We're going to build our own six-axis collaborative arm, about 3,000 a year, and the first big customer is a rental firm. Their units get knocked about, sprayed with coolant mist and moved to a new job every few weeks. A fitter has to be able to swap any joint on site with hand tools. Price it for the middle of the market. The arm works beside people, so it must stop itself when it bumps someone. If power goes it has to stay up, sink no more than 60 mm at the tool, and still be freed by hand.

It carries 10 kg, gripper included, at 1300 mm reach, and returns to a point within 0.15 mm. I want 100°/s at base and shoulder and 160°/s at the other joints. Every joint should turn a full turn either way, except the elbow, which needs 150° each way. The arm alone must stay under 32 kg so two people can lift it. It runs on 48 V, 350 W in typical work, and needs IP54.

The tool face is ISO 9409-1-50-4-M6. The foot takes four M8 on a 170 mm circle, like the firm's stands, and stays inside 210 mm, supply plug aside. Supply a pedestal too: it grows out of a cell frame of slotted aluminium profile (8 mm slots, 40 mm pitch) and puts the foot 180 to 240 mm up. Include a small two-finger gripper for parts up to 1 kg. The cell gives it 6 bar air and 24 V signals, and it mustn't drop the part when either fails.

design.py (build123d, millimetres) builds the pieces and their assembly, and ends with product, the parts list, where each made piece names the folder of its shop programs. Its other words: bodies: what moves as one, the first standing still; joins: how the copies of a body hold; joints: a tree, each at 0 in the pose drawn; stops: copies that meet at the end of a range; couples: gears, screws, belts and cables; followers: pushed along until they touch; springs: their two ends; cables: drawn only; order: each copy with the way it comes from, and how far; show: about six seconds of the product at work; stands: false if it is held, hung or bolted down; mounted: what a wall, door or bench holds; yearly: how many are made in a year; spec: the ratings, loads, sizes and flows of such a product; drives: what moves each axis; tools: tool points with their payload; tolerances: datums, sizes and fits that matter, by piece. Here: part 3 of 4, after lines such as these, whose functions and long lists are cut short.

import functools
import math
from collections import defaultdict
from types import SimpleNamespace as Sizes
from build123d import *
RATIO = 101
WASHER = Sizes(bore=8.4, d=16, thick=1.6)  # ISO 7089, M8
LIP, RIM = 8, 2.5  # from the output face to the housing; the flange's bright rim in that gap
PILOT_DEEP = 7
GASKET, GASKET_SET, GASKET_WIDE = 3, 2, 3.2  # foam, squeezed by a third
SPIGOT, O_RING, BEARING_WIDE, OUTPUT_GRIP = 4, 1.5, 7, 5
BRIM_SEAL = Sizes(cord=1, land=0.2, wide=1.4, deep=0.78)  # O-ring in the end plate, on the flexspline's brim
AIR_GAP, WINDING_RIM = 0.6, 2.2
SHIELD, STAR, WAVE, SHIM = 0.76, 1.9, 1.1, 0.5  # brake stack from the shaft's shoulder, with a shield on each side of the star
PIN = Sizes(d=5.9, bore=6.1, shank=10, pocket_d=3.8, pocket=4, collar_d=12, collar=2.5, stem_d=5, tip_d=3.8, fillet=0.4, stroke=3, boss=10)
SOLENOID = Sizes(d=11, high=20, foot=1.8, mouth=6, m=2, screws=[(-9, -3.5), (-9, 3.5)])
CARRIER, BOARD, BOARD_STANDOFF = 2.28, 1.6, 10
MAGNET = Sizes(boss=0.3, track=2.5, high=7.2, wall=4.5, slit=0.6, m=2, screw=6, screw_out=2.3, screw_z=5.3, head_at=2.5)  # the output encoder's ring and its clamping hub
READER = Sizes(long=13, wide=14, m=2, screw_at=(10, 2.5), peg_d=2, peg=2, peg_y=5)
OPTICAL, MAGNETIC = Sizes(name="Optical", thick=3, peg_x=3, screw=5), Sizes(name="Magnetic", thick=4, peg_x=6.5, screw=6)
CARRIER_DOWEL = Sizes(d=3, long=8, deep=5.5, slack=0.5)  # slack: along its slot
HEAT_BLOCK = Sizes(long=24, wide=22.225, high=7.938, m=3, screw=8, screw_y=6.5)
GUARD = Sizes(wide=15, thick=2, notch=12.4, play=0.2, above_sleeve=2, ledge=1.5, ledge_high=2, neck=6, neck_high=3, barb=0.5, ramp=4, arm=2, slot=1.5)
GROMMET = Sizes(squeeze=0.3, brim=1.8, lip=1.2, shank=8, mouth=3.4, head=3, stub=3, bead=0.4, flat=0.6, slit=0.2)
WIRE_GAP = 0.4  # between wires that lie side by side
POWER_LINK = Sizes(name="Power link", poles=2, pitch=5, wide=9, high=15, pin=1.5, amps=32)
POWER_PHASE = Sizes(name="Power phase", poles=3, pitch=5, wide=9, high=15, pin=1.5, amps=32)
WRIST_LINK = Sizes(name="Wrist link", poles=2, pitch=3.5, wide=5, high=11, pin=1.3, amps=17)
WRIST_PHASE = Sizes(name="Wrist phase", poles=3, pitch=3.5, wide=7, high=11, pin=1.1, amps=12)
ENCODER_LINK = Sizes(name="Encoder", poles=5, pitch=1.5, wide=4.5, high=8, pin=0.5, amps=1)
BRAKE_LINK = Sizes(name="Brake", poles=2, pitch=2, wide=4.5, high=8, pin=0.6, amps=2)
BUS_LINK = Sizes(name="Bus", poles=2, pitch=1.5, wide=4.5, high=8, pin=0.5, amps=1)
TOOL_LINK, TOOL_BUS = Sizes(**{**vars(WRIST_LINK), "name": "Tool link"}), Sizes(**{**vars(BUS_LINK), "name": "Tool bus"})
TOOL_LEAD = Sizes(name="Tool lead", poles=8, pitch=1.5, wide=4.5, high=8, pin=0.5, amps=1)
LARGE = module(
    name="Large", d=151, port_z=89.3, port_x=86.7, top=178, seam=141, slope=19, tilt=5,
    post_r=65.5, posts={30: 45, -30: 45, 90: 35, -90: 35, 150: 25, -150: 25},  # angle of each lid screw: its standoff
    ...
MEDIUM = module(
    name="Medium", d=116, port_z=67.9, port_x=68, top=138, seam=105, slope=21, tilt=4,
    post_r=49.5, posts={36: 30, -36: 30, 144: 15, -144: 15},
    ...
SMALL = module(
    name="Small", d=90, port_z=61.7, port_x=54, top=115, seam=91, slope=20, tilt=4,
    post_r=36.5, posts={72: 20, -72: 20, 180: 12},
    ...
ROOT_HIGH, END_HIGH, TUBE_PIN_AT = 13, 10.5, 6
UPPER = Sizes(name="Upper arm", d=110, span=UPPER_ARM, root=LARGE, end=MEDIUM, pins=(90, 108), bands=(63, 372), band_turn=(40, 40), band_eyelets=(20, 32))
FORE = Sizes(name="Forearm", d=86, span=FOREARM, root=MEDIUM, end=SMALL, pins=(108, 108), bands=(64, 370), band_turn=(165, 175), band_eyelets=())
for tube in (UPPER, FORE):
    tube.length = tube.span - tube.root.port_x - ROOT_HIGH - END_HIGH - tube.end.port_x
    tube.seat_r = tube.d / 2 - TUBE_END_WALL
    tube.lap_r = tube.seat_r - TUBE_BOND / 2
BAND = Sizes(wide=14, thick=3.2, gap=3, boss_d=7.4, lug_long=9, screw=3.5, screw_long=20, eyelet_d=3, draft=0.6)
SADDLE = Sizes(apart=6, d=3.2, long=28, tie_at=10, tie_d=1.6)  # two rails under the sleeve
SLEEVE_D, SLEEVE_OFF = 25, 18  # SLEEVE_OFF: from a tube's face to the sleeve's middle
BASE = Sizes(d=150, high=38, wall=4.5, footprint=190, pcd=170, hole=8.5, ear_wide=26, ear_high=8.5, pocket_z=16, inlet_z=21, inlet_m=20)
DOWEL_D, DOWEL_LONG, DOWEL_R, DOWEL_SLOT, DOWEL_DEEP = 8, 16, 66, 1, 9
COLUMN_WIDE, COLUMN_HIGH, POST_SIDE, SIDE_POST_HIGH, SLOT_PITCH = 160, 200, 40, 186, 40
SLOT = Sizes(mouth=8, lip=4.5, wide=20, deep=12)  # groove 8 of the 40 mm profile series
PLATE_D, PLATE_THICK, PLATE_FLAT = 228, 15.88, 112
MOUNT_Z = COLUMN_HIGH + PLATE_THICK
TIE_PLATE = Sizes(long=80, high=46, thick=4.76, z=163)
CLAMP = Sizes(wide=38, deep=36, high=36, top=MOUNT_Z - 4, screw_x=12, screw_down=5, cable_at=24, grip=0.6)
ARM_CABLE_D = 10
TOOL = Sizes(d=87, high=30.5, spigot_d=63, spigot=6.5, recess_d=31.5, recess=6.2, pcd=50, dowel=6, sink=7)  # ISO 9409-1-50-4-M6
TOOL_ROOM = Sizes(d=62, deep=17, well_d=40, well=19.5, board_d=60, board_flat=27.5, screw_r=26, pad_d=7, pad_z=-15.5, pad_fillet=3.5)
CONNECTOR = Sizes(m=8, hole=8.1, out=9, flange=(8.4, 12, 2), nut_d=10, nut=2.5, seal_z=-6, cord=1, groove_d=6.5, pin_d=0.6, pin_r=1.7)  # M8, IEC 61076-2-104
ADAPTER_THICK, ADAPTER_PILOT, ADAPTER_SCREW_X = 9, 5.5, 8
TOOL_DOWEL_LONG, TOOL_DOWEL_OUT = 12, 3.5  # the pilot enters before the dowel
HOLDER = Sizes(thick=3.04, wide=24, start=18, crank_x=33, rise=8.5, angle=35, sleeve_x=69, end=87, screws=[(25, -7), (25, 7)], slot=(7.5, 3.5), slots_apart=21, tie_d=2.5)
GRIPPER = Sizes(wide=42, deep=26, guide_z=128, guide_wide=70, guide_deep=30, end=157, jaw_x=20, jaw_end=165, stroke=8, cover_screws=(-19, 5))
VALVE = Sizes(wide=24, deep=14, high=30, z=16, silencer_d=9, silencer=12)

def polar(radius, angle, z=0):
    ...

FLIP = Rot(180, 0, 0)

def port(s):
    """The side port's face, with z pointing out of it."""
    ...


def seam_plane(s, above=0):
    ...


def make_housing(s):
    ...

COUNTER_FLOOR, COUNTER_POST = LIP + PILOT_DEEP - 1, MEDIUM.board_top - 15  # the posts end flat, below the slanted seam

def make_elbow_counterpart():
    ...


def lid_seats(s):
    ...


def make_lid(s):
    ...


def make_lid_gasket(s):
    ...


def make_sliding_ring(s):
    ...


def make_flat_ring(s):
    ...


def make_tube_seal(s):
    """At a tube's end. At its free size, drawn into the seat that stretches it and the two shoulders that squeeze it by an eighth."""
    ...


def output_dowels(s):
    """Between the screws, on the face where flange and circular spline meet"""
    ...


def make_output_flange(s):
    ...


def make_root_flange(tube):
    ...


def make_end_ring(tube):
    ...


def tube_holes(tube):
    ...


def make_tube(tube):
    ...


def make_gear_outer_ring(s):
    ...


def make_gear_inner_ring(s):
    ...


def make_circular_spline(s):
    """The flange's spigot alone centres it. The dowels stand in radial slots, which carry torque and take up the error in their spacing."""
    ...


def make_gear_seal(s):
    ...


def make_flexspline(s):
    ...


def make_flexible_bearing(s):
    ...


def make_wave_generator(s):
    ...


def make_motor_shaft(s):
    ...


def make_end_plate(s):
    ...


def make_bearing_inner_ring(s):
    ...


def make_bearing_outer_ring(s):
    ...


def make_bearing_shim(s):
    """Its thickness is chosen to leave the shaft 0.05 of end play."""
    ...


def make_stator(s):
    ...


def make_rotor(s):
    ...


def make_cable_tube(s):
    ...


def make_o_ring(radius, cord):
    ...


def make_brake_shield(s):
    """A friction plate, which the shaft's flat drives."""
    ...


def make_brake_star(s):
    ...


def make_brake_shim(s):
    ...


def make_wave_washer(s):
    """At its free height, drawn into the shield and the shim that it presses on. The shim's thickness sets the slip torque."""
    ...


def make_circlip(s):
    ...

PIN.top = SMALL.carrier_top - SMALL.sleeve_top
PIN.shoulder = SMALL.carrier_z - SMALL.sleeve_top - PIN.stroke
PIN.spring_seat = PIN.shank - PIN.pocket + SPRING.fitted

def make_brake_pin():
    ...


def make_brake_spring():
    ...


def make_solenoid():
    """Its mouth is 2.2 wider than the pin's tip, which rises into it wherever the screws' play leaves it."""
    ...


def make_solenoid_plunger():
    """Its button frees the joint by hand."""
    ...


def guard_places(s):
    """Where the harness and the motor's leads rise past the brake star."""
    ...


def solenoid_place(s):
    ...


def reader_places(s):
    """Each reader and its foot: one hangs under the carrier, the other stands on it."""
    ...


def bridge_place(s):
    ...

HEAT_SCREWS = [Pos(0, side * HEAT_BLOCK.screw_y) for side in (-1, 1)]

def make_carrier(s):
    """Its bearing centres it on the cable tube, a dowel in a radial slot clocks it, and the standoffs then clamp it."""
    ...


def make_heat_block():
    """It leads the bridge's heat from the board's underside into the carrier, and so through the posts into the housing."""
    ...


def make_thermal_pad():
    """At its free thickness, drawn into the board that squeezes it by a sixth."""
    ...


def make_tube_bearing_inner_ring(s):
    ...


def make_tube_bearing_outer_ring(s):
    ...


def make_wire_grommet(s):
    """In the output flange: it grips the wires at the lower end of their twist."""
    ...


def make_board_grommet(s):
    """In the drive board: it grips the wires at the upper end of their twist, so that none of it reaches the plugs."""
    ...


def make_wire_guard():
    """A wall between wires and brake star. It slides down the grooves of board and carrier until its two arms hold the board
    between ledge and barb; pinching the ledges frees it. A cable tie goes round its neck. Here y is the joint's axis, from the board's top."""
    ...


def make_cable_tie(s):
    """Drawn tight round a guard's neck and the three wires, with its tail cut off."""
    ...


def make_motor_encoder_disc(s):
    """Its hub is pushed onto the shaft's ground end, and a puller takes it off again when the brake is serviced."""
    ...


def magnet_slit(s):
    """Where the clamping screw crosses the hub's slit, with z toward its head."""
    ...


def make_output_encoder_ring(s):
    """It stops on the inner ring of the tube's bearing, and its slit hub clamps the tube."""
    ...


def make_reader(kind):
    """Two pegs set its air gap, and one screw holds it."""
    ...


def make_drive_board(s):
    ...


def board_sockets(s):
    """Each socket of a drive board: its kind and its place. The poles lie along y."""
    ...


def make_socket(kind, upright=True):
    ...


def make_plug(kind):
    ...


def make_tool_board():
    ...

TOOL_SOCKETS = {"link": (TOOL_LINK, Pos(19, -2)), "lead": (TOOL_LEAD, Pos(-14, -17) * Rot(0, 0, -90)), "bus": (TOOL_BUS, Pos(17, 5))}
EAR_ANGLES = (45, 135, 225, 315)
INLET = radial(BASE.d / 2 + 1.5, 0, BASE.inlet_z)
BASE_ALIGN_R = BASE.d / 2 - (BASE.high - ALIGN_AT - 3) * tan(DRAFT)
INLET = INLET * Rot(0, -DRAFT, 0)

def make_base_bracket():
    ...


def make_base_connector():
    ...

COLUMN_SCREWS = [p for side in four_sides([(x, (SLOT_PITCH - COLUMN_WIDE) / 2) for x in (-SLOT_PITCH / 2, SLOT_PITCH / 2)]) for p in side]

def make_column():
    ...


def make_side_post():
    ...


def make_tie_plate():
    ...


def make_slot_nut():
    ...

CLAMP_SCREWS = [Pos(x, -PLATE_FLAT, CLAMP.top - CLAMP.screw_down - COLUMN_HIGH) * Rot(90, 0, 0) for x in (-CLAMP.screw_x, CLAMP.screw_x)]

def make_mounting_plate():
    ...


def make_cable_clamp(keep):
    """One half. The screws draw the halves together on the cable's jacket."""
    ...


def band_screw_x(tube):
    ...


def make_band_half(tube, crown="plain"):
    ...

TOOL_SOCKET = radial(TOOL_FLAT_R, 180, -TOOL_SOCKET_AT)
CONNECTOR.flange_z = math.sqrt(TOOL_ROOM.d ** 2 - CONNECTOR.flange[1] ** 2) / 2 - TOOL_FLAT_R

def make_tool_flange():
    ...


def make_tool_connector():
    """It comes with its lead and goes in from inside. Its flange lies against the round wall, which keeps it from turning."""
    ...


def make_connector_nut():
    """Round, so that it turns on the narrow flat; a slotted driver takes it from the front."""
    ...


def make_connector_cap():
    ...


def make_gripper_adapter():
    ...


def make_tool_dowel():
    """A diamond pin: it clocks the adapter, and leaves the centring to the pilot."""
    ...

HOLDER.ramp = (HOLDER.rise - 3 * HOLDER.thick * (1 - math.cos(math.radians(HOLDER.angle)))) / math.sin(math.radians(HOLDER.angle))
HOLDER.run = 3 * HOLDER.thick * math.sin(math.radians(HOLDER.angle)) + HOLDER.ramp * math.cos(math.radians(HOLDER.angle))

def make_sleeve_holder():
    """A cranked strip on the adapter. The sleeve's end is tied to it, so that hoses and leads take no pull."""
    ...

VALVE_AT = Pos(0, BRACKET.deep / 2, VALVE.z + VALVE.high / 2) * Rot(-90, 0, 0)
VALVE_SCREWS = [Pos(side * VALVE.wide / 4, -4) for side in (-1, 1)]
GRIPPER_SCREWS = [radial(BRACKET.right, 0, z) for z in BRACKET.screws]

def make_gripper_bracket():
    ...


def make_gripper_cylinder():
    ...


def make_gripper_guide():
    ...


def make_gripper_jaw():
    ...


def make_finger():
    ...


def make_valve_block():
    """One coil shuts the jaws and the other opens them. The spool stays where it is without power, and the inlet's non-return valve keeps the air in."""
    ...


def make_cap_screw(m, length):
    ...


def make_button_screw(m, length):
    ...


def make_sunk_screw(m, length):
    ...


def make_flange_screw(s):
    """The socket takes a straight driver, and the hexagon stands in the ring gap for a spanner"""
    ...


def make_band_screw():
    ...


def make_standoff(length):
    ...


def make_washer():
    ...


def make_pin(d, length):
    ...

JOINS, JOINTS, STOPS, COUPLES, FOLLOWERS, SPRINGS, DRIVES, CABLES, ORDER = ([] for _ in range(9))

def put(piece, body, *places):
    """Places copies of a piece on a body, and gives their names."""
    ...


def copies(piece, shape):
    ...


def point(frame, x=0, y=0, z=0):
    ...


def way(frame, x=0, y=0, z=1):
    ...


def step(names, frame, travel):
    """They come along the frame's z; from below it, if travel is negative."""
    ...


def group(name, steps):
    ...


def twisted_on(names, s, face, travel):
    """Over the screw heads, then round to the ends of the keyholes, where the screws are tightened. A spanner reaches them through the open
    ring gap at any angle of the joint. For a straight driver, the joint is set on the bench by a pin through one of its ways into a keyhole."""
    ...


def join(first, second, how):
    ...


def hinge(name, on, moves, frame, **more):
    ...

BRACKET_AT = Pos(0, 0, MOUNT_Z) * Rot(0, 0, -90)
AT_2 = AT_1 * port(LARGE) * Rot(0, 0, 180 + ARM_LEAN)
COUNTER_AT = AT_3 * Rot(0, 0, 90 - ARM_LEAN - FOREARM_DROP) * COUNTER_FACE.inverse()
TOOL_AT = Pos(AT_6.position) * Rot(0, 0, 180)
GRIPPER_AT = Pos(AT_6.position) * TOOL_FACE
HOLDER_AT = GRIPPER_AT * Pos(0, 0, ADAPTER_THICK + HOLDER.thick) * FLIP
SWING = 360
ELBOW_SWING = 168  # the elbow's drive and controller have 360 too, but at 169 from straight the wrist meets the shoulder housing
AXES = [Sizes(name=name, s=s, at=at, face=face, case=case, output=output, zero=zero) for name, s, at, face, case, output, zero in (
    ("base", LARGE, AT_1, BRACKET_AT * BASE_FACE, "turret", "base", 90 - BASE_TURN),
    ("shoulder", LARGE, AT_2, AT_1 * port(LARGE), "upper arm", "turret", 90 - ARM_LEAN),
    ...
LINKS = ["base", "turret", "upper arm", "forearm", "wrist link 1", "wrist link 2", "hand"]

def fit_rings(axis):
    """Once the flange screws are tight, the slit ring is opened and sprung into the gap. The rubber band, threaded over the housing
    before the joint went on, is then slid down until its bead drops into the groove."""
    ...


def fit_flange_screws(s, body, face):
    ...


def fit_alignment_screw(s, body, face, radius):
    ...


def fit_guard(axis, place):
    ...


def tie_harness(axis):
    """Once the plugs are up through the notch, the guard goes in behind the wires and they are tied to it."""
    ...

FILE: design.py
def build_joint(axis, on, moves):
    """One complete drive, built on the bench."""
    s, at, face, case, output, name = axis.s, axis.at, axis.face, axis.case, axis.output, axis.name
    rotor_body, star_body, pin_body, plunger_body = (f"{name} {part}" for part in ("rotor", "brake star", "brake pin", "brake plunger"))
    swing = ELBOW_SWING if name == "elbow" else SWING
    hinge(name, on, moves, at, range=[axis.zero - swing, axis.zero + swing])
    hinge(rotor_body, case, rotor_body, at)

    def own(piece, body, z=0, frame=at):
        return put(f"{s.name} {piece}", body, frame * Pos(0, 0, z))

    # Gear, shaft and rotor
    flexspline, spline, flexible = own("flexspline", case), own("circular spline", output, frame=face), own("flexible bearing", rotor_body)
    cam, shaft, end_plate = own("wave generator", rotor_body), own("motor shaft", rotor_body), own("end plate", case)
    gear = flexspline + spline + flexible + cam + own("gear outer ring", case) + own("gear seal", case) + own("gear inner ring", output, frame=face)
    inner = [own("bearing inner ring", rotor_body, z) for z in s.bearing_z]
    outer = [own("bearing outer ring", body, z) for body, z in zip((output, case), s.bearing_z)]
    rotor, brim_seal = own("rotor", rotor_body, s.stack_z - 1), own("brim O-ring", case, s.brim_top + BRIM_SEAL.deep / 2)
    join(cam + inner[0] + inner[1], shaft, "press")
    join(outer[1], end_plate, "press")
    join(rotor, shaft, "glue")
    gearing = group(f"{name} gear", [{"put": gear}, step(shaft, at, 70), step(inner[1] + outer[1], at, 80), step(brim_seal, at, 80),
                                     step(end_plate, at, 80), step(rotor, at, 70), step(inner[0] + outer[0], at, -20)])
    COUPLES.append({"follows": rotor_body, "drive": name, "ratio": RATIO if moves == output else -RATIO,
                    "between": flexible + (spline if moves == output else flexspline), "unit": True})

    # Output flange
    flange, liner, o_ring = own("output flange", output, frame=face), own("cable tube", output, frame=face), own("O-ring", output, s.out_z + 1.8, face)
    mouth = own("wire grommet", output, PILOT_DEEP, face * FLIP)
    end_shim = own("bearing shim", output, s.bearing_z[0] - SHIM, face)
    dowel_d, dowel_long = s.out_dowel
    dowels = put(f"Dowel {dowel_d}x{dowel_long}", output, *(face * place * Pos(0, 0, -dowel_long / 2) for place in output_dowels(s)))
    join(liner + mouth + dowels, flange, "press")
    outlet = group(f"{name} output", [{"put": flange}, step(dowels, at, 20), step(liner, at, 30), step(mouth, at, -15), *(step(names, at, s.tube_top) for names in (end_shim, o_ring))])

    # Housing and stator
    housing, stator = own("housing", case), own("stator", case, s.stack_z)
    gear_screws = put(f"Screw M{s.gear_m}x{s.gear_screw}", case, *(at * polar(s.pcd / 2, a, s.gear_head_z) * FLIP for a in s.gear_angles))
    output_screws = put(f"Screw M{s.gear_m}x{s.out_screw}", output, *(face * polar(s.out_pcd / 2, a, s.out_z - OUTPUT_GRIP) * FLIP for a in s.out_angles))
    dowel = put(f"Dowel {CARRIER_DOWEL.d}x{CARRIER_DOWEL.long}", case, at * polar(s.post_r, s.dowel_angle, s.carrier_z - CARRIER_DOWEL.deep))
    join(stator, housing, "glue")
    join(dowel, housing, "press")
    steps = [{"put": housing}, step(dowel, at, 70), step(stator, at, -100), step(gearing, at, -120), step(gear_screws, at, -70)]
    DRIVES.append({"joint": name, "by": stator + rotor, "rated": s.rated, "peak": s.peak, "speed": s.speed, "brake": True})

    # Brake: the star slips on the shaft, and the pin's collar rises between its arms
    pin_at = at * solenoid_place(s)
    spring = put("Brake spring", case, pin_at * Pos(0, 0, s.sleeve_top - PIN.spring_seat))
    pin = put("Brake pin", pin_body, pin_at * Pos(0, 0, s.sleeve_top))
    lower, upper = (own("brake shield", rotor_body, s.brake_z + z) for z in (0, SHIELD + STAR))
    star = own("brake star", star_body, s.brake_z + SHIELD, at * Rot(0, 0, s.pin_angle + 180 / s.star.arms))
    wave, shim, clip = own("wave washer", rotor_body, s.clip_z - SHIM - WAVE), own("brake shim", rotor_body, s.clip_z - SHIM), own("circlip", rotor_body, s.clip_z)
    disc = own("encoder disc", rotor_body, s.disc_z)
    join(disc, shaft, "press")
    join(clip, shaft, "snap")
    # The disc is pressed on before the output flange closes the gear, while the shaft's other end stands on an anvil.
    steps += [step(names, at, 90) for names in (lower, star, upper, wave, shim, clip, disc)]
    steps += [step(outlet, at, -140), step(output_screws, at, -35), step(spring, at, 90), step(pin, at, 90)]
    hinge(star_body, rotor_body, star_body, at, holds_by=upper + star)  # friction takes it round with the rotor until the pin stops it

    # Carrier with solenoid, readers and heat block
    carrier = own("carrier", case, s.carrier_z)
    steady, runner = own("tube bearing outer ring", case, s.magnet_z), own("tube bearing inner ring", output, s.magnet_z)
    solenoid_at, carrier_at = pin_at * Pos(0, 0, s.carrier_top), at * Pos(0, 0, s.carrier_z)
    solenoid, plunger = put("Solenoid", case, solenoid_at), put("Solenoid plunger", plunger_body, solenoid_at)
    solenoid_screws = put("Screw M2x4", case, *(solenoid_at * Pos(x, y, SOLENOID.foot) for x, y in SOLENOID.screws))
    join(steady, carrier, "press")
    fitting = [{"put": carrier}, step(steady + runner, at, 15), step(solenoid + plunger, at, 15), step(solenoid_screws, at, 30)]
    for kind, place in reader_places(s):
        foot = carrier_at * place
        screw = put(f"Screw M{READER.m}x{kind.screw}", case, foot * Pos(*READER.screw_at, kind.thick))
        fitting += [step(put(f"{kind.name} reader", case, foot), foot, 30), step(screw, foot, 30)]
    if s.cooled:
        under = carrier_at * bridge_place(s)
        block, pad = put("Heat block", case, under * Pos(0, 0, CARRIER)), put("Thermal pad", case, under * Pos(0, 0, CARRIER + HEAT_BLOCK.high))
        screws = put(f"Screw M{HEAT_BLOCK.m}x{HEAT_BLOCK.screw}", case, *(under * screw * FLIP for screw in HEAT_SCREWS))
        join(pad, block, "glue")
        fitting += [step(block, at, 30), step(screws, at, -20), step(pad, at, 30)]
    deck_group = group(f"{name} carrier", fitting)
    for body, ends in ((plunger_body, (plunger + solenoid,) * 2), (pin_body, (pin + housing, pin + carrier))):
        JOINTS.append({"name": body, "type": "slide", "on": case, "moves": body, "at": point(solenoid_at), "axis": way(at), "range": [0, PIN.stroke]})
        STOPS.extend({"joint": body, "at": end, "between": pair} for end, pair in zip((0, PIN.stroke), ends))
    FOLLOWERS.append({"joint": pin_body, "between": pin + plunger, "toward": 1})
    SPRINGS.append({"copy": spring[0], "from": [case, point(pin_at, z=s.sleeve_top - PIN.spring_seat)], "to": [pin_body, point(pin_at, z=s.sleeve_top - PIN.shank + PIN.pocket)]})

    # Output encoder and drive board
    standoffs = put(f"Standoff {BOARD_STANDOFF}", case, *(at * polar(s.post_r, a, s.carrier_top) for a in s.posts))
    magnet, grommet = own("encoder ring", output, s.magnet_z), own("board grommet", case, s.board_top, at * Rot(0, 0, s.inlet_angle))
    clamp_at = at * Pos(0, 0, s.magnet_z) * magnet_slit(s) * Pos(0, 0, MAGNET.head_at)
    clamp_screw = put(f"Screw M{MAGNET.m}x{MAGNET.screw}", output, clamp_at)
    join(magnet, liner, "clamp")
    board, sockets, own_plugs, axis.plugs = own("drive board", case, s.board_z), [], [], []
    for kind, place in board_sockets(s).values():
        socket, plug = (put(f"{kind.name} {half}", case, at * Pos(0, 0, s.board_top) * place) for half in ("socket", "plug"))
        join(plug, socket, "press")  # held by its contacts and a latch
        sockets += socket
        (axis.plugs if kind in (s.link, BUS_LINK) else own_plugs).extend(plug)
    join(sockets, board, "solder")
    join(grommet, board, "press")
    axis.board = board
    board_group = group(f"{name} board", [{"put": board}, step(sockets, at, 15)])
    steps += [*(step(names, at, 90) for names in (deck_group, standoffs, magnet)), step(clamp_screw, clamp_at, 16)]
    return steps + [step(names, at, 90) for names in (board_group, lid_standoffs(s, case, at), fit_guard(axis, guard_places(s)[1]), grommet, own_plugs)]


def lid_standoffs(s, body, at, shorter=0):
    """They screw the board down, and carry the lid."""
    return [put(f"Standoff {length + shorter}", body, at * polar(s.post_r, a, s.board_top - shorter))[0] for a, length in s.posts.items()]


def close_lid(s, body, at):
    gasket = put(f"{s.name} lid gasket", body, at * seam_plane(s, (GASKET_SET - GASKET) / 2).location)
    screws = put("Button screw M3x6", body, *(at * seat for seat in lid_seats(s)))
    ORDER.extend(step(names, at, 80) for names in (gasket, put(f"{s.name} lid", body, at), screws))


def hang(name, own, s, body, face, radius):
    """The steps by which a piece that carries the flange screws goes on at the end of the arm."""
    names = group(name, [*own, fit_flange_screws(s, body, face)])
    return [twisted_on(names, s, face, -30), fit_alignment_screw(s, body, face, radius)]


def build_tube(tube, root, axis, own):
    """A tube, bonded and pinned to its flange and its end ring. The end ring is screwed to its joint first, while a short driver reaches through it."""
    body, end = axis.case, axis.at * port(axis.s)
    tube.at = root * Pos(0, 0, ROOT_HIGH)
    link, flange, end_ring = put(f"{tube.name} tube", body, tube.at), put(f"{tube.name} flange", body, root), put(f"{tube.name} end ring", body, end)
    join(flange + end_ring, link, "glue")
    end_seal, root_seal = put(f"{tube.end.name} tube seal", body, end * Pos(0, 0, RIM)), put(f"{tube.root.name} tube seal", body, root)
    steps = [{"put": end_ring}, step(end_seal, end, 40), *hang(f"{axis.name} joint", own, axis.s, body, end, axis.s.port_r + 0.6),
             step(link, end, 40), step(flange, root, -40), step(root_seal, root, -20)]
    for h in tube_holes(tube):
        pin = put("Tube pin", body, tube.at * h.place)  # driven in while the glue is wet
        join(pin, link, "press")
        steps.append(step(pin, tube.at * h.place, 15))
    ORDER.append(step(group(f"{tube.name} link", steps), root, 30))
    for screw, angle in zip(fit_flange_screws(tube.root, body, root)["put"], tube.root.flange_angles):
        aside = way(root * Rot(0, 0, angle), 0, math.sin(math.radians(angle)), 0)  # past the tube, away from the link before
        ORDER.append({"put": [screw], "path": [[30 * v for v in way(root)], [130 * v for v in aside]]})
    ORDER.append(fit_alignment_screw(tube.root, body, root, tube.root.port_r + 0.6))


def build_pedestal():
    top, front = Pos(0, 0, COLUMN_HIGH), Pos(COLUMN_WIDE / 2, -COLUMN_WIDE / 2, TIE_PLATE.z) * Rot(90, 0, 0)
    slots = [front * Pos(x, 0) for x in (-SLOT_PITCH / 2, SLOT_PITCH / 2)]
    ORDER.append({"put": put("Column", "base", Pos())})
    plate, dowels = put("Mounting plate", "base", top), put("Base dowel", "base", *(polar(DOWEL_R, a, MOUNT_Z - DOWEL_LONG / 2) for a in (0, 180)))
    join(dowels, plate, "press")
    ORDER.extend([
        step(put("Side post", "base", Pos((COLUMN_WIDE + POST_SIDE) / 2, (POST_SIDE - COLUMN_WIDE) / 2)), Rot(0, 90, 0), 20),
        step(put("Slot nut", "base", *(slot * Pos(0, 0, -SLOT.lip) for slot in slots)), top, 60),
        step(put("Tie plate", "base", front), front, 20),
        step(put("Button screw M8x16", "base", *(slot * Pos(0, 0, TIE_PLATE.thick) for slot in slots)), front, 30),
        step(plate, top, 20),
        step(put("Sunk screw M8x30", "base", *(Pos(x, y, MOUNT_Z - 0.3) for x, y in COLUMN_SCREWS)), top, 40),
        step(dowels, top, 20),
        *(step(put(half, "base", Pos(0, -PLATE_FLAT, CLAMP.top) * Rot(90, 0, 0)), front, 20) for half in ("Cable clamp", "Cable clamp cap")),
        step(put("Screw M4x40", "base", *(top * place * Pos(0, 0, CLAMP.deep - 5) for place in CLAMP_SCREWS)), front, 50),
        step(put("Base bracket", "base", BRACKET_AT), top, 30),
        step(put("Washer M8", "base", *(polar(BASE.pcd / 2, a, MOUNT_Z + BASE.ear_high) for a in EAR_ANGLES)), top, 60),
        step(put("Screw M8x25", "base", *(polar(BASE.pcd / 2, a, MOUNT_Z + BASE.ear_high + WASHER.thick) for a in EAR_ANGLES)), top, 60),
        step(put("Base connector", "base", BRACKET_AT * INLET), BRACKET_AT * INLET, 20)])

def build_arm():
    base, shoulder, elbow, *wrists = AXES
    steps = [build_joint(axis, on, moves) for axis, on, moves in zip(AXES, LINKS, LINKS[1:])]
    for axis, own, radius in ((base, steps[0], BASE_ALIGN_R), (shoulder, steps[1], LARGE.port_r + 0.6)):
        ORDER.append(fit_flange_screws(LARGE, axis.output, axis.face))
        ORDER.extend([twisted_on(group(f"{axis.name} joint", own), LARGE, axis.face, 30), fit_alignment_screw(LARGE, axis.output, axis.face, radius)])

    build_tube(UPPER, AT_2 * port(LARGE), elbow, steps[2])
    ORDER.extend(hang("counterpart", [{"put": put("Elbow counterpart", "forearm", COUNTER_AT)}], MEDIUM, "forearm", elbow.face, MEDIUM.r))
    build_tube(FORE, COUNTER_AT * port(MEDIUM), wrists[0], steps[3])
    for axis, own in zip(wrists[1:], steps[4:]):
        ORDER.extend(hang(f"{axis.name} joint", own, SMALL, axis.case, axis.at * port(SMALL), SMALL.port_r + 0.6))

    board_top, outward = TOOL_AT * Pos(0, 0, TOOL_ROOM.pad_z + BOARD), TOOL_AT * TOOL_SOCKET
    board, sockets, plugging = put("Tool board", "hand", board_top * Pos(0, 0, -BOARD)), [], []
    for kind, place in TOOL_SOCKETS.values():
        lying = board_top * place * Pos(0, 0, kind.wide / 2) * Rot(0, -90, 0)
        socket, plug = (put(f"{kind.name} {half}", "hand", lying) for half in ("socket", "plug"))
        join(plug, socket, "press")  # held by its contacts and a latch
        sockets += socket
        plugging.append({"put": plug, "path": [[7 * v for v in way(lying)], [20 * v for v in way(TOOL_AT)]]})
    join(sockets, board, "solder")
    board_group = group("tool board", [{"put": board}, step(sockets, TOOL_AT, 15)])
    connector = group("tool connector", [{"put": put("Tool connector", "hand", outward)}, step(put("Connector O-ring", "hand", outward * Pos(0, 0, CONNECTOR.seal_z)), outward, 20)])
    own = [{"put": put("Tool flange", "hand", TOOL_AT)}, {"put": connector, "path": [[-24 * v for v in way(outward)], [30 * v for v in way(TOOL_AT)]]},
           step(put("Connector nut", "hand", outward), outward, 15), step(put("Connector cap", "hand", outward * Pos(0, 0, 3)), outward, 15), step(board_group, TOOL_AT, 30),
           step(put("Button screw M3x6", "hand", *(board_top * polar(TOOL_ROOM.screw_r, a) for a in (90, 270))), TOOL_AT, 30), *plugging]
    ORDER.extend(hang("tool flange", own, SMALL, "hand", TOOL_AT, TOOL.d / 2))
    for axis in AXES:
        fit_rings(axis)
        tie_harness(axis)
        ORDER.append(step(axis.plugs, axis.at, 60))
        close_lid(axis.s, axis.case, axis.at)
    ORDER.append(step(lid_standoffs(MEDIUM, "forearm", COUNTER_AT, round(MEDIUM.board_top - COUNTER_POST)), COUNTER_AT, 80))
    close_lid(MEDIUM, "forearm", COUNTER_AT)


def build_gripper():
    at, g = GRIPPER_AT, GRIPPER
    adapter, cylinder, guide = (put(f"Gripper {piece}", "hand", at) for piece in ("adapter", "cylinder", "guide"))
    dowel = put("Tool dowel", "hand", at * polar(TOOL.pcd / 2, 0, -TOOL_DOWEL_OUT))
    join(dowel, adapter, "press")
    jaws, fingers = [], []
    for name, side in (("left jaw", -1), ("right jaw", 1)):
        jaw = put("Gripper jaw", name, at * Pos(side * g.jaw_x, 0))
        fingers += put("Finger", name, at * Pos(side * g.jaw_x, 0, g.jaw_end))
        JOINTS.append({"name": name, "type": "slide", "on": "hand", "moves": name, "at": point(at, side * g.jaw_x, 0, g.end - 6), "axis": way(at, -side, 0, 0), "range": [0, g.stroke]})
        STOPS.extend({"joint": name, "at": end, "between": jaw + guide} for end in (0, g.stroke))
        DRIVES.append({"joint": name, "by": guide + jaw, "rated": 90, "peak": 110, "speed": 150})  # one piston works both jaws
        jaws += jaw
    side, front = at * GRIPPER_SCREWS[0], at * VALVE_AT
    steps = [{"put": adapter}, step(put("Sleeve holder", "hand", HOLDER_AT), at, 20),
             step(put("Screw M4x10", "hand", *(HOLDER_AT * Pos(x, y) * FLIP for x, y in HOLDER.screws)), at, 20), step(put("Gripper bracket", "hand", at), at, 20),
             step(put("Sunk screw M5x25", "hand", *(at * Pos(x, 0, 0.3 - ADAPTER_PILOT) * FLIP for x in (-ADAPTER_SCREW_X, ADAPTER_SCREW_X))), at, -30),
             step(dowel, at, -20)]
    ORDER.extend([
        step(group("gripper mount", steps), at, 20),
        step(put("Screw M6x16", "hand", *(at * polar(TOOL.pcd / 2, a, ADAPTER_THICK) for a in EAR_ANGLES)), at, 130),
        step(cylinder + guide + jaws, at, 60),
        step(put("Screw M4x16", "hand", *(at * place for place in GRIPPER_SCREWS)), side, 30),
        step(fingers, at, 20),
        step(put("Valve block", "hand", front), front, 30),
        step(put("Screw M2.5x16", "hand", *(front * screw * Pos(0, 0, VALVE.deep - 3) for screw in VALVE_SCREWS)), front, 30)])


def build_bands(tube, body, crown):
    tube.band_at = [tube.at * Pos(0, 0, z) * Rot(0, 0, turn) for z, turn in zip(tube.bands, tube.band_turn)]
    for middle in tube.band_at:
        sides = [middle * Rot(0, 0, turn) for turn in (0, 180)]
        for side, piece in zip(sides, (crown, "band half")):
            half = put(f"{tube.name} {piece}", body, side * Pos(0, 0, -BAND.wide / 2))
            join(half, [f"{tube.name} tube-1"], "clamp")
            ORDER.append(step(half, side * Rot(-90, 0, 0), 60))
        for side in sides:
            place = side * Pos(band_screw_x(tube), BAND.gap / 2 + BAND.lug_long) * Rot(-90, 0, 0)
            ORDER.append(step(put("Band screw", body, place), place, 30))


build_pedestal()
build_arm()
build_gripper()
build_bands(UPPER, "upper arm", "band saddle")
build_bands(FORE, "forearm", "band eye")


# ================================================================ cables
# Rails:
#   48 V, 25 A peak, from the control box through the arm cable and the base connector, then from board to board on a red
#     and a black wire: 4 mm2 to the shoulder, 2.5 mm2 to the elbow. The box has the mains fuse, the current trip and the
#     braking resistor, and earths the arm by the cable's screen. The stop button on the pendant slows the arm and then cuts
#     this rail, so all drives drop and all brake pins rise. The braking resistor holds the rail under 53 V. Should the rail open while a joint
#     brakes, a comparator on each drive board stops its bridge and sets its brake at 57 V; a suppressor diode takes what is left, and all
#     capacitors and converters on the rail stand 100 V.
#   48 V, 16 A peak, for the three wrists and the tool, behind a fuse of 15 A on the elbow's board: 1.5 mm2 and 17 A plugs all the way.
#   12 V, 1 A (gate drivers, solenoid) and 3.3 V, 0.15 A (processor, bus, encoders), made on each drive board.
#   24 V, 0.6 A for the tool connector, made on the tool board behind a fuse of 1 A.
#   24 V, 0.3 A and air at 6 bar for the gripper's valves and sensor, from the cell through the orange sleeve.
# On each drive board:
#   motor (25, 17 or 7 A peak)      three leads to the phase plug, driven by the six-transistor bridge
#   brake solenoid (6 V, 15 ohm)    two leads to the brake plug, with a free-wheeling diode, two transistors in series and a shunt. It has the full 12 V
#                                   for 0.1 s (2 N at 100 C, against 0.6 N) and is then held at a measured 0.3 A (1.7 N, against 1 N)
#   optical and magnetic reader     a five-core lead each to an encoder plug, read by the processor
#   bus                             a blue twisted pair, RS-485, in a plug of its own beside the 48 V plug
#   watchdog                        a second processor reads phase currents, rail, both encoders and the bus. Either processor alone stops the bridge
#                                   and sets the brake; the watchdog can also hold the other in reset and report in its place
# The leads go in finished and tested, the 48 V plug first, and the slit grommets and the guards after them: across its corners a power plug measures 13.8
# and a wrist plug 9.1, and the large and small cable tubes leave 15 and 10. The forearm's lead passes the elbow with its wrist plug.
# The wires are fine-stranded torsion wire, with 4 mm of slack between the two grommets of a cable tube.
def via(body, frame, place, heading):
    return [body, point(frame, *place), way(frame, *heading)]


def backward(points):
    return [[body, place, [-v for v in heading]] for body, place, heading in points[::-1]]


def cable(d, finish, points):
    CABLES.append({"d": d, "finish": finish, "through": points})


def over_to_plug(axis, socket, start, y, pole):
    """Up past the board at the radius start, and over in a half turn into a plug's pole."""
    kind, place = board_sockets(axis.s)[socket]
    frame, top = axis.at * Location((0, 0, 0), place.orientation), axis.s.board_top + kind.high
    x, across, _ = (Location((0, 0, 0), place.orientation).inverse() * place).position
    across += pole * kind.pitch
    return [via(axis.case, frame, (start, y, top), (0, 0, 1)), via(axis.case, frame, ((start + x) / 2, (y + across) / 2, top + math.hypot(x - start, across - y) / 2), (x - start, across - y, 0)),
            via(axis.case, frame, (x, across, top), (0, 0, -1))]


def lead(axis, socket, angle, radius, y, z, d, pole, riser, bulge=0):
    """From a part under the board outward, up through a notch and into its plug; it bulges round the foot of a guard."""
    frame, bend = axis.at * Rot(0, 0, angle), 3.5 * d
    on_guard = [via(axis.case, frame, (riser, y, axis.s.board_z), (0, 0, 1))] if bulge else []
    return [via(axis.case, frame, (radius, y, z), (1, 0, 0)), via(axis.case, frame, (riser + bulge - bend, y, z), (1, 0, 0)),
            via(axis.case, frame, (riser + bulge, y, z + bend), (0, 0, 1)), *on_guard, *over_to_plug(axis, socket, riser, y, pole)]


def behind_guard(s, d):
    return s.guard_r + GUARD.thick + d / 2


def link_pole(socket, pole):
    """A 48 V wire has a pole of that socket; the twisted pair has none, and goes to the bus socket beside it."""
    return (f"{socket} bus", 0) if pole is None else (socket, pole)


def from_port(axis, y, d, pole):
    s, (socket, pole), riser = axis.s, link_pole("port", pole), behind_guard(axis.s, d)
    return [via(axis.case, axis.at, (s.port_x - PILOT_DEEP, y, s.port_z), (-1, 0, 0)), via(axis.case, axis.at, (riser + 3.5 * d, y, s.port_z), (-1, 0, 0)),
            via(axis.case, axis.at, (riser, y, s.port_z + 3.5 * d), (0, 0, 1)), *over_to_plug(axis, socket, riser, y, pole)]


def from_output(axis, y, pole):
    """Through the flange's grommet, up the cable tube, in which the wires twist, and through the board's grommet."""
    s, (socket, pole) = axis.s, link_pole("inlet", pole)
    inlet = (axis.face.inverse() * axis.at * polar(1, s.inlet_angle)).position
    turn, low, high = math.degrees(math.atan2(inlet.Y, inlet.X)), GROMMET.shank - PILOT_DEEP, s.board_top - GROMMET.stub
    stages = ((axis.output, 0, 1), (axis.output, 1 / 3, 1.25), (axis.case, 2 / 3, 1.25), (axis.case, 1, 1))
    return [*(via(body, axis.face * Rot(0, 0, share * turn), (0, spread * y, low + share * (high - low)), (0, 0, 1)) for body, share, spread in stages),
            *over_to_plug(axis, socket, 0, y, pole)]


def wire_arm():
    base, shoulder, elbow, wrist_1, wrist_2, wrist_3 = AXES
    for finish, k, pole in (("red plastic", -1, -0.5), ("black plastic", 0, 0.5), ("blue plastic", 1, None)):
        def pitch(d):
            return k * (d + WIRE_GAP)

        d, y = LARGE.wire, pitch(LARGE.wire)
        start = [via("base", BRACKET_AT * INLET, (0, y, -8), (0, 0, -1)), via("base", BRACKET_AT, (3.5 * d, y, BASE.inlet_z - 1), (-1, 0, 0)),
                 via("base", BRACKET_AT, (0, y, BASE.inlet_z - 1 + 3.5 * d), (0, 0, 1))]
        cable(d, finish, start + from_output(base, y, pole))
        for holder, held in ((base, shoulder), (wrist_2, wrist_1), (wrist_3, wrist_2)):
            d, y = held.s.wire, pitch(held.s.wire)
            start = backward(from_port(holder, y, d, pole))
            cable(d, finish, start + from_output(held, y, pole))
        d, y = MEDIUM.wire, pitch(MEDIUM.wire)
        slack = via("upper arm", UPPER.at, (25 + y, 0, UPPER.length / 2), (0, 0, 1))
        cable(d, finish, [*backward(from_port(shoulder, y, d, pole)), slack, *from_port(elbow, y, d, pole)])
        d, y = SMALL.wire, pitch(SMALL.wire)
        start = [*backward(from_port(wrist_1, y, d, pole)), via("forearm", FORE.at, (18 + y, 0, FORE.length / 2), (0, 0, -1)),
                 via("forearm", COUNTER_AT, (MEDIUM.port_x, -y, MEDIUM.port_z), (-1, 0, 0)), via("forearm", COUNTER_AT, (35, -y, MEDIUM.port_z), (-1, 0, 0)),
                 via("forearm", COUNTER_AT, (0, -y, MEDIUM.port_z - 35), (0, 0, -1))]
        cable(d, finish, start + from_output(elbow, y, pole))
        kind, place = TOOL_SOCKETS["bus" if pole is None else "link"]
        level = TOOL_ROOM.pad_z + BOARD + kind.wide / 2
        start = [via("hand", TOOL_AT * place, (-kind.high, (pole or 0) * kind.pitch, level), (-1, 0, 0)), via("hand", TOOL_AT, (0, y, level + 3 * d), (0, 0, 1))]
        cable(d, finish, start + from_output(wrist_3, y, pole))
    cable(2.5, "grey plastic", [via("hand", TOOL_AT * TOOL_SOCKETS["lead"][1], (-TOOL_LEAD.high, 0, TOOL_ROOM.pad_z + BOARD + TOOL_LEAD.wide / 2), (-1, 0, 0)),
                                via("hand", TOOL_AT * TOOL_SOCKET, (0, 0, CONNECTOR.flange_z - CONNECTOR.flange[2]), (0, 0, 1))])

    for axis in AXES:
        s = axis.s
        for finish, k in (("brown plastic", -1), ("black plastic", 0), ("grey plastic", 1)):
            cable(s.lead, finish, lead(axis, "motor", s.phase_angle, s.motor_d / 2 - WINDING_RIM, k * (s.lead + WIRE_GAP), s.stack_top + 1 + s.lead / 2, s.lead, k,
                                       behind_guard(s, s.lead), bulge=2))
        for socket, y, z in (("motor encoder", -2, s.carrier_z - OPTICAL.thick / 2 - 0.5), ("output encoder", 2, s.carrier_top + MAGNETIC.thick / 2)):
            cable(1.5, "white plastic", lead(axis, socket, s.reader_angle, s.reader_r + READER.long, y, z, 1.5, 0, s.riser_r))
        for finish, pole in (("red plastic", -0.5), ("black plastic", 0.5)):
            over = over_to_plug(axis, "brake", s.pin_r - 4.2, 2 * pole, pole)
            cable(1, finish, [via(axis.case, axis.at * solenoid_place(s), (-4.2, 2 * pole, s.carrier_top + SOLENOID.high), (0, 0, 1)), *over[1:]])

    drop = -PLATE_FLAT - CLAMP.cable_at
    cable(ARM_CABLE_D, "#9a9a98 plastic", [via("base", BRACKET_AT * INLET, (0, 0, 28), (0, 0, 1)), ["base", [0, drop, CLAMP.top - 7], [0, 0, -1]],
                                           ["base", [0, drop, CLAMP.top - CLAMP.high], [0, 0, -1]], ["base", [24, drop, 110], [0.64, 0, -0.77]],
                                           ["base", [70, drop, 80], [0.93, 0, -0.37]], ["base", [142, drop, 50], [0.87, 0, -0.5]], ["base", [250, drop, ARM_CABLE_D / 2], [1, 0, 0]]])


def smooth(points, frame=Pos()):
    """Gives each (body, place) or (body, place, heading) of a hanging run its heading."""
    out = []
    for k, (body, place, *heading) in enumerate(points):
        legs = [Vector(points[b][1]) - Vector(points[a][1]) for a, b in ((k - 1, k), (k, k + 1)) if a >= 0 and b < len(points)]
        out.append(via(body, frame, place, heading[0] if heading else sum((leg / leg.length ** 2 for leg in legs), Vector())))
    return out


SLEEVE_RISE = [("base", (230, -120, 13)), ("base", (142, -152, 66)), ("base", (87, -196, 115)), ("base", (44, -196, 163)), ("base", (28, -165, 207)),
               ("base", (73, -86, 247)), ("turret", (131, -34, 280)), ("upper arm", (178, -2, 291)), ("upper arm", (238, 46, 318)), ("upper arm", (240, 91, 370)),
               ("upper arm", (222, 115, 427))]
SLEEVE_ARCH = [("upper arm", (249, 64, 872)), ("upper arm", (225, 4, 936)), ("forearm", (160, -30, 1002)), ("forearm", (100, -3, 1025)), ("forearm", (37, 32, 1000))]
SLEEVE_LOOP = [("forearm", (-292, 360, 742)), ("forearm", (-327, 459, 697)), ("wrist link 2", (-298, 590, 657)), ("wrist link 2", (-228, 586, 619)),
               ("hand", (-195, 523, 598))]
SLEEVE_END = ("hand", (-220, 449, 604))
SLEEVE_TIES = (1, 4, 7, 9, 15)  # the sleeve's points that have a tie
# At the gripper, from the tool face: air to the valve block, its two outlets to the gripper, the leads of its two coils and the sensor's
GRIPPER_RUNS = [
    (4, "#1f5fc0 plastic", [((52, 42, -11), (-0.5, 0.8, 0)), ((22, 64, -2),), ((-14, 58, -2),), ((-36, 36, 8),), ((-VALVE.wide / 2, 19, 22), (1, 0, 0))]),
    (4, "#1f5fc0 plastic", [((VALVE.wide / 2, 22, 21), (1, 0, 0)), ((52, 42, 14),), ((87, 22, 16),), ((70, -16, 26),), ((48, -16, 62),), ((50, -8, 102),), ((31.5, -7, 123), (-1, 0, 0))]),
    (4, "#1f5fc0 plastic", [((VALVE.wide / 2, 19, 40), (1, 0, 0.2)), ((36, 19, 60),), ((50, 12, 100),), ((31.5, 7, 123), (-1, 0, 0))]),
    (5, "#4d7f3c plastic", [((52, 42, -19), (-0.7, 0.7, 0)), ((26, 56, -18),), ((6, 60, -4),), ((4, 48, 18),), ((6, 26, 28), (0, -1, 0))]),
    (3, "black plastic", [((60, 41, -13), (0.5, 1, -0.1)), ((71, 62, -21),), ((46, 76, -36),), ((15, 74, -23),), ((4, 70, 4),), ((-4, 52, 24),), ((-6, 26, 28), (0, -1, 0))]),
    (4, "black plastic", [((-53.5, 0, 115.5), (-1, 0, 1)), ((-72, -16, 120),), ((-70, -28, 92),), ((-60, -26, 58),), ((-30, -24, 35),), ((24, -30, 30),),
                          ((56, -18, 2),), ((56, 0, -32),), ((70, 22, -24), (0.5, 0.4, 0.7))])]


def dress_arm():
    def held(tube, body):
        return [(body, point(band, y=tube.d / 2 + SLEEVE_OFF), way(band)) for band in tube.band_at]

    tied = HOLDER_AT * Pos(HOLDER.sleeve_x, 0, HOLDER.rise + HOLDER.thick + SLEEVE_D / 2)
    sleeve = smooth([*SLEEVE_RISE, *held(UPPER, "upper arm"), *SLEEVE_ARCH, *held(FORE, "forearm"), *SLEEVE_LOOP, ("hand", point(tied)), SLEEVE_END])
    cable(SLEEVE_D, "#d4500f fabric", sleeve)
    over, under = SLEEVE_D / 2 + 0.3, (SLEEVE_D + HOLDER.tie_d) / 2 + HOLDER.thick
    loop = [((0, 0, over), (1, 0, 0)), ((over, 0, 0), (0, 0, -1)), ((over, 0, 8 - under), (0, 0, -1)), ((over - 8, 0, -under), (-1, 0, 0))]
    loop += [((-x, y, z), (along, 0, -up)) for (x, y, z), (along, _, up) in loop[::-1]]
    cable(HOLDER.tie_d, "black plastic", [via("hand", tied, *p) for p in loop])  # round the sleeve and through the holder's slots
    for k in SLEEVE_TIES:
        body, place, heading = sleeve[k]
        around = Plane(place, z_dir=heading).location
        cable(3, "white plastic", [via(body, around * Rot(0, 0, a), (SLEEVE_D / 2 + 0.3, 0, 0), (0, 1, 0)) for a in range(0, 361, 60)])
    across = SLEEVE_D + SADDLE.d + SADDLE.tie_d
    for band in UPPER.band_at:  # round sleeve and saddle, on both sides of the band
        for z in (-SADDLE.tie_at, SADDLE.tie_at):
            around = band * Pos(0, (UPPER.d + SADDLE.tie_d + across) / 2 + 0.3, z)
            cable(SADDLE.tie_d, "white plastic", [via("upper arm", around * Rot(0, 0, a), (across / 2, 0, 0), (0, 1, 0)) for a in range(0, 361, 60)])
    for d, finish, run in GRIPPER_RUNS:
        cable(d, finish, smooth([("hand", *p) for p in run], GRIPPER_AT))


wire_arm()
dress_arm()

if __name__ == "__main__":
    assembly = Compound(children=[
        *copies("Column", make_column()),  # Column
        *copies("Side post", make_side_post()),  # Side post
        *copies("Tie plate", make_tie_plate()),  # Tie plate
        *copies("Slot nut", make_slot_nut()),  # Slot nut
        *copies("Mounting plate", make_mounting_plate()),  # Mounting plate
        *copies("Cable clamp", make_cable_clamp(Keep.BOTTOM)),  # Cable clamp
        *copies("Cable clamp cap", make_cable_clamp(Keep.TOP)),  # Cable clamp cap
        *copies("Base bracket", make_base_bracket()),  # Base bracket
        *copies("Base connector", make_base_connector()),  # Base connector
        *copies("Large housing", make_housing(LARGE)),  # Large housing
        *copies("Large lid", make_lid(LARGE)),  # Large lid
        *copies("Large lid gasket", make_lid_gasket(LARGE)),  # Large lid gasket
        *copies("Large output flange", make_output_flange(LARGE)),  # Large output flange
        *copies("Large sliding ring", make_sliding_ring(LARGE)),  # Large sliding ring
        *copies("Large flat ring", make_flat_ring(LARGE)),  # Large flat ring
        *copies("Large tube seal", make_tube_seal(LARGE)),  # Large tube seal
        *copies("Large O-ring", make_o_ring(LARGE.spigot_r - 0.3 * O_RING, O_RING)),  # Large O-ring
        *copies("Large brim O-ring", make_o_ring(LARGE.brim_seal_r, BRIM_SEAL.cord)),  # Large brim O-ring
        *copies("Large cable tube", make_cable_tube(LARGE)),  # Large cable tube
        *copies("Large gear outer ring", make_gear_outer_ring(LARGE)),  # Large gear outer ring
        *copies("Large gear inner ring", make_gear_inner_ring(LARGE)),  # Large gear inner ring
        *copies("Large circular spline", make_circular_spline(LARGE)),  # Large circular spline
        *copies("Large gear seal", make_gear_seal(LARGE)),  # Large gear seal
        *copies("Large flexspline", make_flexspline(LARGE)),  # Large flexspline
        *copies("Large flexible bearing", make_flexible_bearing(LARGE)),  # Large flexible bearing
        *copies("Large wave generator", make_wave_generator(LARGE)),  # Large wave generator
        *copies("Large end plate", make_end_plate(LARGE)),  # Large end plate
        *copies("Large motor shaft", make_motor_shaft(LARGE)),  # Large motor shaft
        *copies("Large bearing inner ring", make_bearing_inner_ring(LARGE)),  # Large bearing inner ring
        *copies("Large bearing outer ring", make_bearing_outer_ring(LARGE)),  # Large bearing outer ring
        *copies("Large bearing shim", make_bearing_shim(LARGE)),  # Large bearing shim
        *copies("Large stator", make_stator(LARGE)),  # Large stator
        *copies("Large rotor", make_rotor(LARGE)),  # Large rotor
        *copies("Large brake shield", make_brake_shield(LARGE)),  # Large brake shield
        *copies("Large brake star", make_brake_star(LARGE)),  # Large brake star
        *copies("Large brake shim", make_brake_shim(LARGE)),  # Large brake shim
        *copies("Large wave washer", make_wave_washer(LARGE)),  # Large wave washer
        *copies("Large circlip", make_circlip(LARGE)),  # Large circlip
        *copies("Large encoder disc", make_motor_encoder_disc(LARGE)),  # Large encoder disc
        *copies("Large encoder ring", make_output_encoder_ring(LARGE)),  # Large encoder ring
        *copies("Large carrier", make_carrier(LARGE)),  # Large carrier
        *copies("Large tube bearing inner ring", make_tube_bearing_inner_ring(LARGE)),  # Large tube bearing inner ring
        *copies("Large tube bearing outer ring", make_tube_bearing_outer_ring(LARGE)),  # Large tube bearing outer ring
        *copies("Large wire grommet", make_wire_grommet(LARGE)),  # Large wire grommet
        *copies("Large board grommet", make_board_grommet(LARGE)),  # Large board grommet
        *copies("Large cable tie", make_cable_tie(LARGE)),  # Large cable tie
        *copies("Large drive board", make_drive_board(LARGE)),  # Large drive board
        *copies("Large flange screw", make_flange_screw(LARGE)),  # Large flange screw
        *copies("Medium housing", make_housing(MEDIUM)),  # Medium housing
        *copies("Medium lid", make_lid(MEDIUM)),  # Medium lid
        *copies("Medium lid gasket", make_lid_gasket(MEDIUM)),  # Medium lid gasket
        *copies("Medium output flange", make_output_flange(MEDIUM)),  # Medium output flange
        *copies("Medium sliding ring", make_sliding_ring(MEDIUM)),  # Medium sliding ring
        *copies("Medium flat ring", make_flat_ring(MEDIUM)),  # Medium flat ring
        *copies("Medium tube seal", make_tube_seal(MEDIUM)),  # Medium tube seal
        *copies("Medium O-ring", make_o_ring(MEDIUM.spigot_r - 0.3 * O_RING, O_RING)),  # Medium O-ring
        *copies("Medium brim O-ring", make_o_ring(MEDIUM.brim_seal_r, BRIM_SEAL.cord)),  # Medium brim O-ring
        *copies("Medium cable tube", make_cable_tube(MEDIUM)),  # Medium cable tube
        *copies("Medium gear outer ring", make_gear_outer_ring(MEDIUM)),  # Medium gear outer ring
        *copies("Medium gear inner ring", make_gear_inner_ring(MEDIUM)),  # Medium gear inner ring
        *copies("Medium circular spline", make_circular_spline(MEDIUM)),  # Medium circular spline
        *copies("Medium gear seal", make_gear_seal(MEDIUM)),  # Medium gear seal
        *copies("Medium flexspline", make_flexspline(MEDIUM)),  # Medium flexspline
        *copies("Medium flexible bearing", make_flexible_bearing(MEDIUM)),  # Medium flexible bearing
        *copies("Medium wave generator", make_wave_generator(MEDIUM)),  # Medium wave generator
        *copies("Medium end plate", make_end_plate(MEDIUM)),  # Medium end plate
        *copies("Medium motor shaft", make_motor_shaft(MEDIUM)),  # Medium motor shaft
        *copies("Medium bearing inner ring", make_bearing_inner_ring(MEDIUM)),  # Medium bearing inner ring
        *copies("Medium bearing outer ring", make_bearing_outer_ring(MEDIUM)),  # Medium bearing outer ring
        *copies("Medium bearing shim", make_bearing_shim(MEDIUM)),  # Medium bearing shim
        *copies("Medium stator", make_stator(MEDIUM)),  # Medium stator
        *copies("Medium rotor", make_rotor(MEDIUM)),  # Medium rotor
        *copies("Medium brake shield", make_brake_shield(MEDIUM)),  # Medium brake shield
        *copies("Medium brake star", make_brake_star(MEDIUM)),  # Medium brake star
        *copies("Medium brake shim", make_brake_shim(MEDIUM)),  # Medium brake shim
        *copies("Medium wave washer", make_wave_washer(MEDIUM)),  # Medium wave washer
        *copies("Medium circlip", make_circlip(MEDIUM)),  # Medium circlip
        *copies("Medium encoder disc", make_motor_encoder_disc(MEDIUM)),  # Medium encoder disc
        *copies("Medium encoder ring", make_output_encoder_ring(MEDIUM)),  # Medium encoder ring
        *copies("Medium carrier", make_carrier(MEDIUM)),  # Medium carrier
        *copies("Medium tube bearing inner ring", make_tube_bearing_inner_ring(MEDIUM)),  # Medium tube bearing inner ring
        *copies("Medium tube bearing outer ring", make_tube_bearing_outer_ring(MEDIUM)),  # Medium tube bearing outer ring
        *copies("Medium wire grommet", make_wire_grommet(MEDIUM)),  # Medium wire grommet
        *copies("Medium board grommet", make_board_grommet(MEDIUM)),  # Medium board grommet
        *copies("Medium cable tie", make_cable_tie(MEDIUM)),  # Medium cable tie
        *copies("Medium drive board", make_drive_board(MEDIUM)),  # Medium drive board
        *copies("Medium flange screw", make_flange_screw(MEDIUM)),  # Medium flange screw
        *copies("Small housing", make_housing(SMALL)),  # Small housing
        *copies("Small lid", make_lid(SMALL)),  # Small lid
        *copies("Small lid gasket", make_lid_gasket(SMALL)),  # Small lid gasket
        *copies("Small output flange", make_output_flange(SMALL)),  # Small output flange
        *copies("Small sliding ring", make_sliding_ring(SMALL)),  # Small sliding ring
        *copies("Small flat ring", make_flat_ring(SMALL)),  # Small flat ring
        *copies("Small tube seal", make_tube_seal(SMALL)),  # Small tube seal
        *copies("Small O-ring", make_o_ring(SMALL.spigot_r - 0.3 * O_RING, O_RING)),  # Small O-ring
        *copies("Small brim O-ring", make_o_ring(SMALL.brim_seal_r, BRIM_SEAL.cord)),  # Small brim O-ring
        *copies("Small cable tube", make_cable_tube(SMALL)),  # Small cable tube
        *copies("Small gear outer ring", make_gear_outer_ring(SMALL)),  # Small gear outer ring
        *copies("Small gear inner ring", make_gear_inner_ring(SMALL)),  # Small gear inner ring
        *copies("Small circular spline", make_circular_spline(SMALL)),  # Small circular spline
        *copies("Small gear seal", make_gear_seal(SMALL)),  # Small gear seal
        *copies("Small flexspline", make_flexspline(SMALL)),  # Small flexspline
        *copies("Small flexible bearing", make_flexible_bearing(SMALL)),  # Small flexible bearing
        *copies("Small wave generator", make_wave_generator(SMALL)),  # Small wave generator
        *copies("Small end plate", make_end_plate(SMALL)),  # Small end plate
        *copies("Small motor shaft", make_motor_shaft(SMALL)),  # Small motor shaft
        *copies("Small bearing inner ring", make_bearing_inner_ring(SMALL)),  # Small bearing inner ring
        *copies("Small bearing outer ring", make_bearing_outer_ring(SMALL)),  # Small bearing outer ring
        *copies("Small bearing shim", make_bearing_shim(SMALL)),  # Small bearing shim
        *copies("Small stator", make_stator(SMALL)),  # Small stator
        *copies("Small rotor", make_rotor(SMALL)),  # Small rotor
        *copies("Small brake shield", make_brake_shield(SMALL)),  # Small brake shield
        *copies("Small brake star", make_brake_star(SMALL)),  # Small brake star
        *copies("Small brake shim", make_brake_shim(SMALL)),  # Small brake shim
        *copies("Small wave washer", make_wave_washer(SMALL)),  # Small wave washer
        *copies("Small circlip", make_circlip(SMALL)),  # Small circlip
        *copies("Small encoder disc", make_motor_encoder_disc(SMALL)),  # Small encoder disc
        *copies("Small encoder ring", make_output_encoder_ring(SMALL)),  # Small encoder ring
        *copies("Small carrier", make_carrier(SMALL)),  # Small carrier
        *copies("Small tube bearing inner ring", make_tube_bearing_inner_ring(SMALL)),  # Small tube bearing inner ring
        *copies("Small tube bearing outer ring", make_tube_bearing_outer_ring(SMALL)),  # Small tube bearing outer ring
        *copies("Small wire grommet", make_wire_grommet(SMALL)),  # Small wire grommet
        *copies("Small board grommet", make_board_grommet(SMALL)),  # Small board grommet
        *copies("Small cable tie", make_cable_tie(SMALL)),  # Small cable tie
        *copies("Small drive board", make_drive_board(SMALL)),  # Small drive board
        *copies("Small flange screw", make_flange_screw(SMALL)),  # Small flange screw
        *copies("Brake pin", make_brake_pin()),  # Brake pin
        *copies("Brake spring", make_brake_spring()),  # Brake spring
        *copies("Solenoid", make_solenoid()),  # Solenoid
        *copies("Solenoid plunger", make_solenoid_plunger()),  # Solenoid plunger
        *copies("Elbow counterpart", make_elbow_counterpart()),  # Elbow counterpart
        *copies("Optical reader", make_reader(OPTICAL)),  # Optical reader
        *copies("Magnetic reader", make_reader(MAGNETIC)),  # Magnetic reader
        *copies("Heat block", make_heat_block()),  # Heat block
        *copies("Thermal pad", make_thermal_pad()),  # Thermal pad
        *copies("Wire guard", make_wire_guard()),  # Wire guard
        *copies("Upper arm tube", make_tube(UPPER)),  # Upper arm tube
        *copies("Upper arm flange", make_root_flange(UPPER)),  # Upper arm flange
        *copies("Upper arm end ring", make_end_ring(UPPER)),  # Upper arm end ring
        *copies("Upper arm band half", make_band_half(UPPER)),  # Upper arm band half
        *copies("Upper arm band saddle", make_band_half(UPPER, "saddle")),  # Upper arm band saddle
        *copies("Forearm tube", make_tube(FORE)),  # Forearm tube
        *copies("Forearm flange", make_root_flange(FORE)),  # Forearm flange
        *copies("Forearm end ring", make_end_ring(FORE)),  # Forearm end ring
        *copies("Forearm band half", make_band_half(FORE)),  # Forearm band half
        *copies("Forearm band eye", make_band_half(FORE, "eye")),  # Forearm band eye
        *copies("Band screw", make_band_screw()),  # Band screw
        *copies("Tool flange", make_tool_flange()),  # Tool flange
        *copies("Tool board", make_tool_board()),  # Tool board
        *copies("Tool connector", make_tool_connector()),  # Tool connector
        *copies("Connector O-ring", make_o_ring((CONNECTOR.groove_d + CONNECTOR.hole) / 4, CONNECTOR.cord)),  # Connector O-ring
        *copies("Connector nut", make_connector_nut()),  # Connector nut
        *copies("Connector cap", make_connector_cap()),  # Connector cap
        *copies("Sleeve holder", make_sleeve_holder()),  # Sleeve holder
        *copies("Gripper adapter", make_gripper_adapter()),  # Gripper adapter
        *copies("Gripper bracket", make_gripper_bracket()),  # Gripper bracket
        *copies("Gripper cylinder", make_gripper_cylinder()),  # Gripper cylinder
        *copies("Gripper guide", make_gripper_guide()),  # Gripper guide
        *copies("Gripper jaw", make_gripper_jaw()),  # Gripper jaw
        *copies("Finger", make_finger()),  # Finger
        *copies("Valve block", make_valve_block()),  # Valve block
        *copies("Power link socket", make_socket(POWER_LINK)),  # Power link socket
        *copies("Power link plug", make_plug(POWER_LINK)),  # Power link plug
        *copies("Power phase socket", make_socket(POWER_PHASE)),  # Power phase socket
        *copies("Power phase plug", make_plug(POWER_PHASE)),  # Power phase plug
        *copies("Wrist link socket", make_socket(WRIST_LINK)),  # Wrist link socket
        *copies("Wrist link plug", make_plug(WRIST_LINK)),  # Wrist link plug
        *copies("Wrist phase socket", make_socket(WRIST_PHASE)),  # Wrist phase socket
        *copies("Wrist phase plug", make_plug(WRIST_PHASE)),  # Wrist phase plug
        *copies("Encoder socket", make_socket(ENCODER_LINK)),  # Encoder socket
        *copies("Encoder plug", make_plug(ENCODER_LINK)),  # Encoder plug
        *copies("Brake socket", make_socket(BRAKE_LINK)),  # Brake socket
        *copies("Brake plug", make_plug(BRAKE_LINK)),  # Brake plug

        *copies("Tool link socket", make_socket(TOOL_LINK, upright=False)),  # Tool link socket
        *copies("Tool link plug", make_plug(TOOL_LINK)),  # Tool link plug
        *copies("Bus socket", make_socket(BUS_LINK)),  # Bus socket
        *copies("Bus plug", make_plug(BUS_LINK)),  # Bus plug
        *copies("Tool bus socket", make_socket(TOOL_BUS, upright=False)),  # Tool bus socket
        *copies("Tool bus plug", make_plug(TOOL_BUS)),  # Tool bus plug
        *copies("Tool lead socket", make_socket(TOOL_LEAD, upright=False)),  # Tool lead socket
        *copies("Tool lead plug", make_plug(TOOL_LEAD)),  # Tool lead plug
        *copies("Standoff 10", make_standoff(10)),  # Standoff 10
        *copies("Standoff 12", make_standoff(12)),  # Standoff 12
        *copies("Standoff 15", make_standoff(15)),  # Standoff 15
        *copies("Standoff 20", make_standoff(20)),  # Standoff 20
        *copies("Standoff 25", make_standoff(25)),  # Standoff 25
        *copies("Standoff 30", make_standoff(30)),  # Standoff 30
        *copies("Standoff 35", make_standoff(35)),  # Standoff 35
        *copies("Standoff 45", make_standoff(45)),  # Standoff 45
        *copies("Screw M2x4", make_cap_screw(2, 4)),  # Screw M2x4
        *copies("Screw M2x5", make_cap_screw(2, 5)),  # Screw M2x5
        *copies("Screw M2x6", make_cap_screw(2, 6)),  # Screw M2x6
        *copies("Screw M2.5x16", make_cap_screw(2.5, 16)),  # Screw M2.5x16
        *copies("Screw M3x8", make_cap_screw(3, 8)),  # Screw M3x8
        *copies("Screw M3x10", make_cap_screw(3, 10)),  # Screw M3x10
        *copies("Screw M3x25", make_cap_screw(3, 25)),  # Screw M3x25
        *copies("Screw M4x10", make_cap_screw(4, 10)),  # Screw M4x10
        *copies("Screw M4x12", make_cap_screw(4, 12)),  # Screw M4x12
        *copies("Screw M4x16", make_cap_screw(4, 16)),  # Screw M4x16
        *copies("Screw M4x35", make_cap_screw(4, 35)),  # Screw M4x35
        *copies("Screw M4x40", make_cap_screw(4, 40)),  # Screw M4x40
        *copies("Screw M5x16", make_cap_screw(5, 16)),  # Screw M5x16
        *copies("Screw M5x40", make_cap_screw(5, 40)),  # Screw M5x40
        *copies("Screw M6x16", make_cap_screw(6, 16)),  # Screw M6x16
        *copies("Screw M8x25", make_cap_screw(8, 25)),  # Screw M8x25
        *copies("Button screw M3x6", make_button_screw(3, 6)),  # Button screw M3x6
        *copies("Button screw M3x16", make_button_screw(3, 16)),  # Button screw M3x16
        *copies("Button screw M3x20", make_button_screw(3, 20)),  # Button screw M3x20
        *copies("Button screw M8x16", make_button_screw(8, 16)),  # Button screw M8x16
        *copies("Sunk screw M5x25", make_sunk_screw(5, 25)),  # Sunk screw M5x25
        *copies("Sunk screw M8x30", make_sunk_screw(8, 30)),  # Sunk screw M8x30
        *copies("Washer M8", make_washer()),  # Washer M8
        *copies("Base dowel", make_pin(DOWEL_D, DOWEL_LONG)),  # Base dowel
        *copies("Tool dowel", make_tool_dowel()),  # Tool dowel
        *copies("Dowel 3x8", make_pin(3, 8)),  # Dowel 3x8
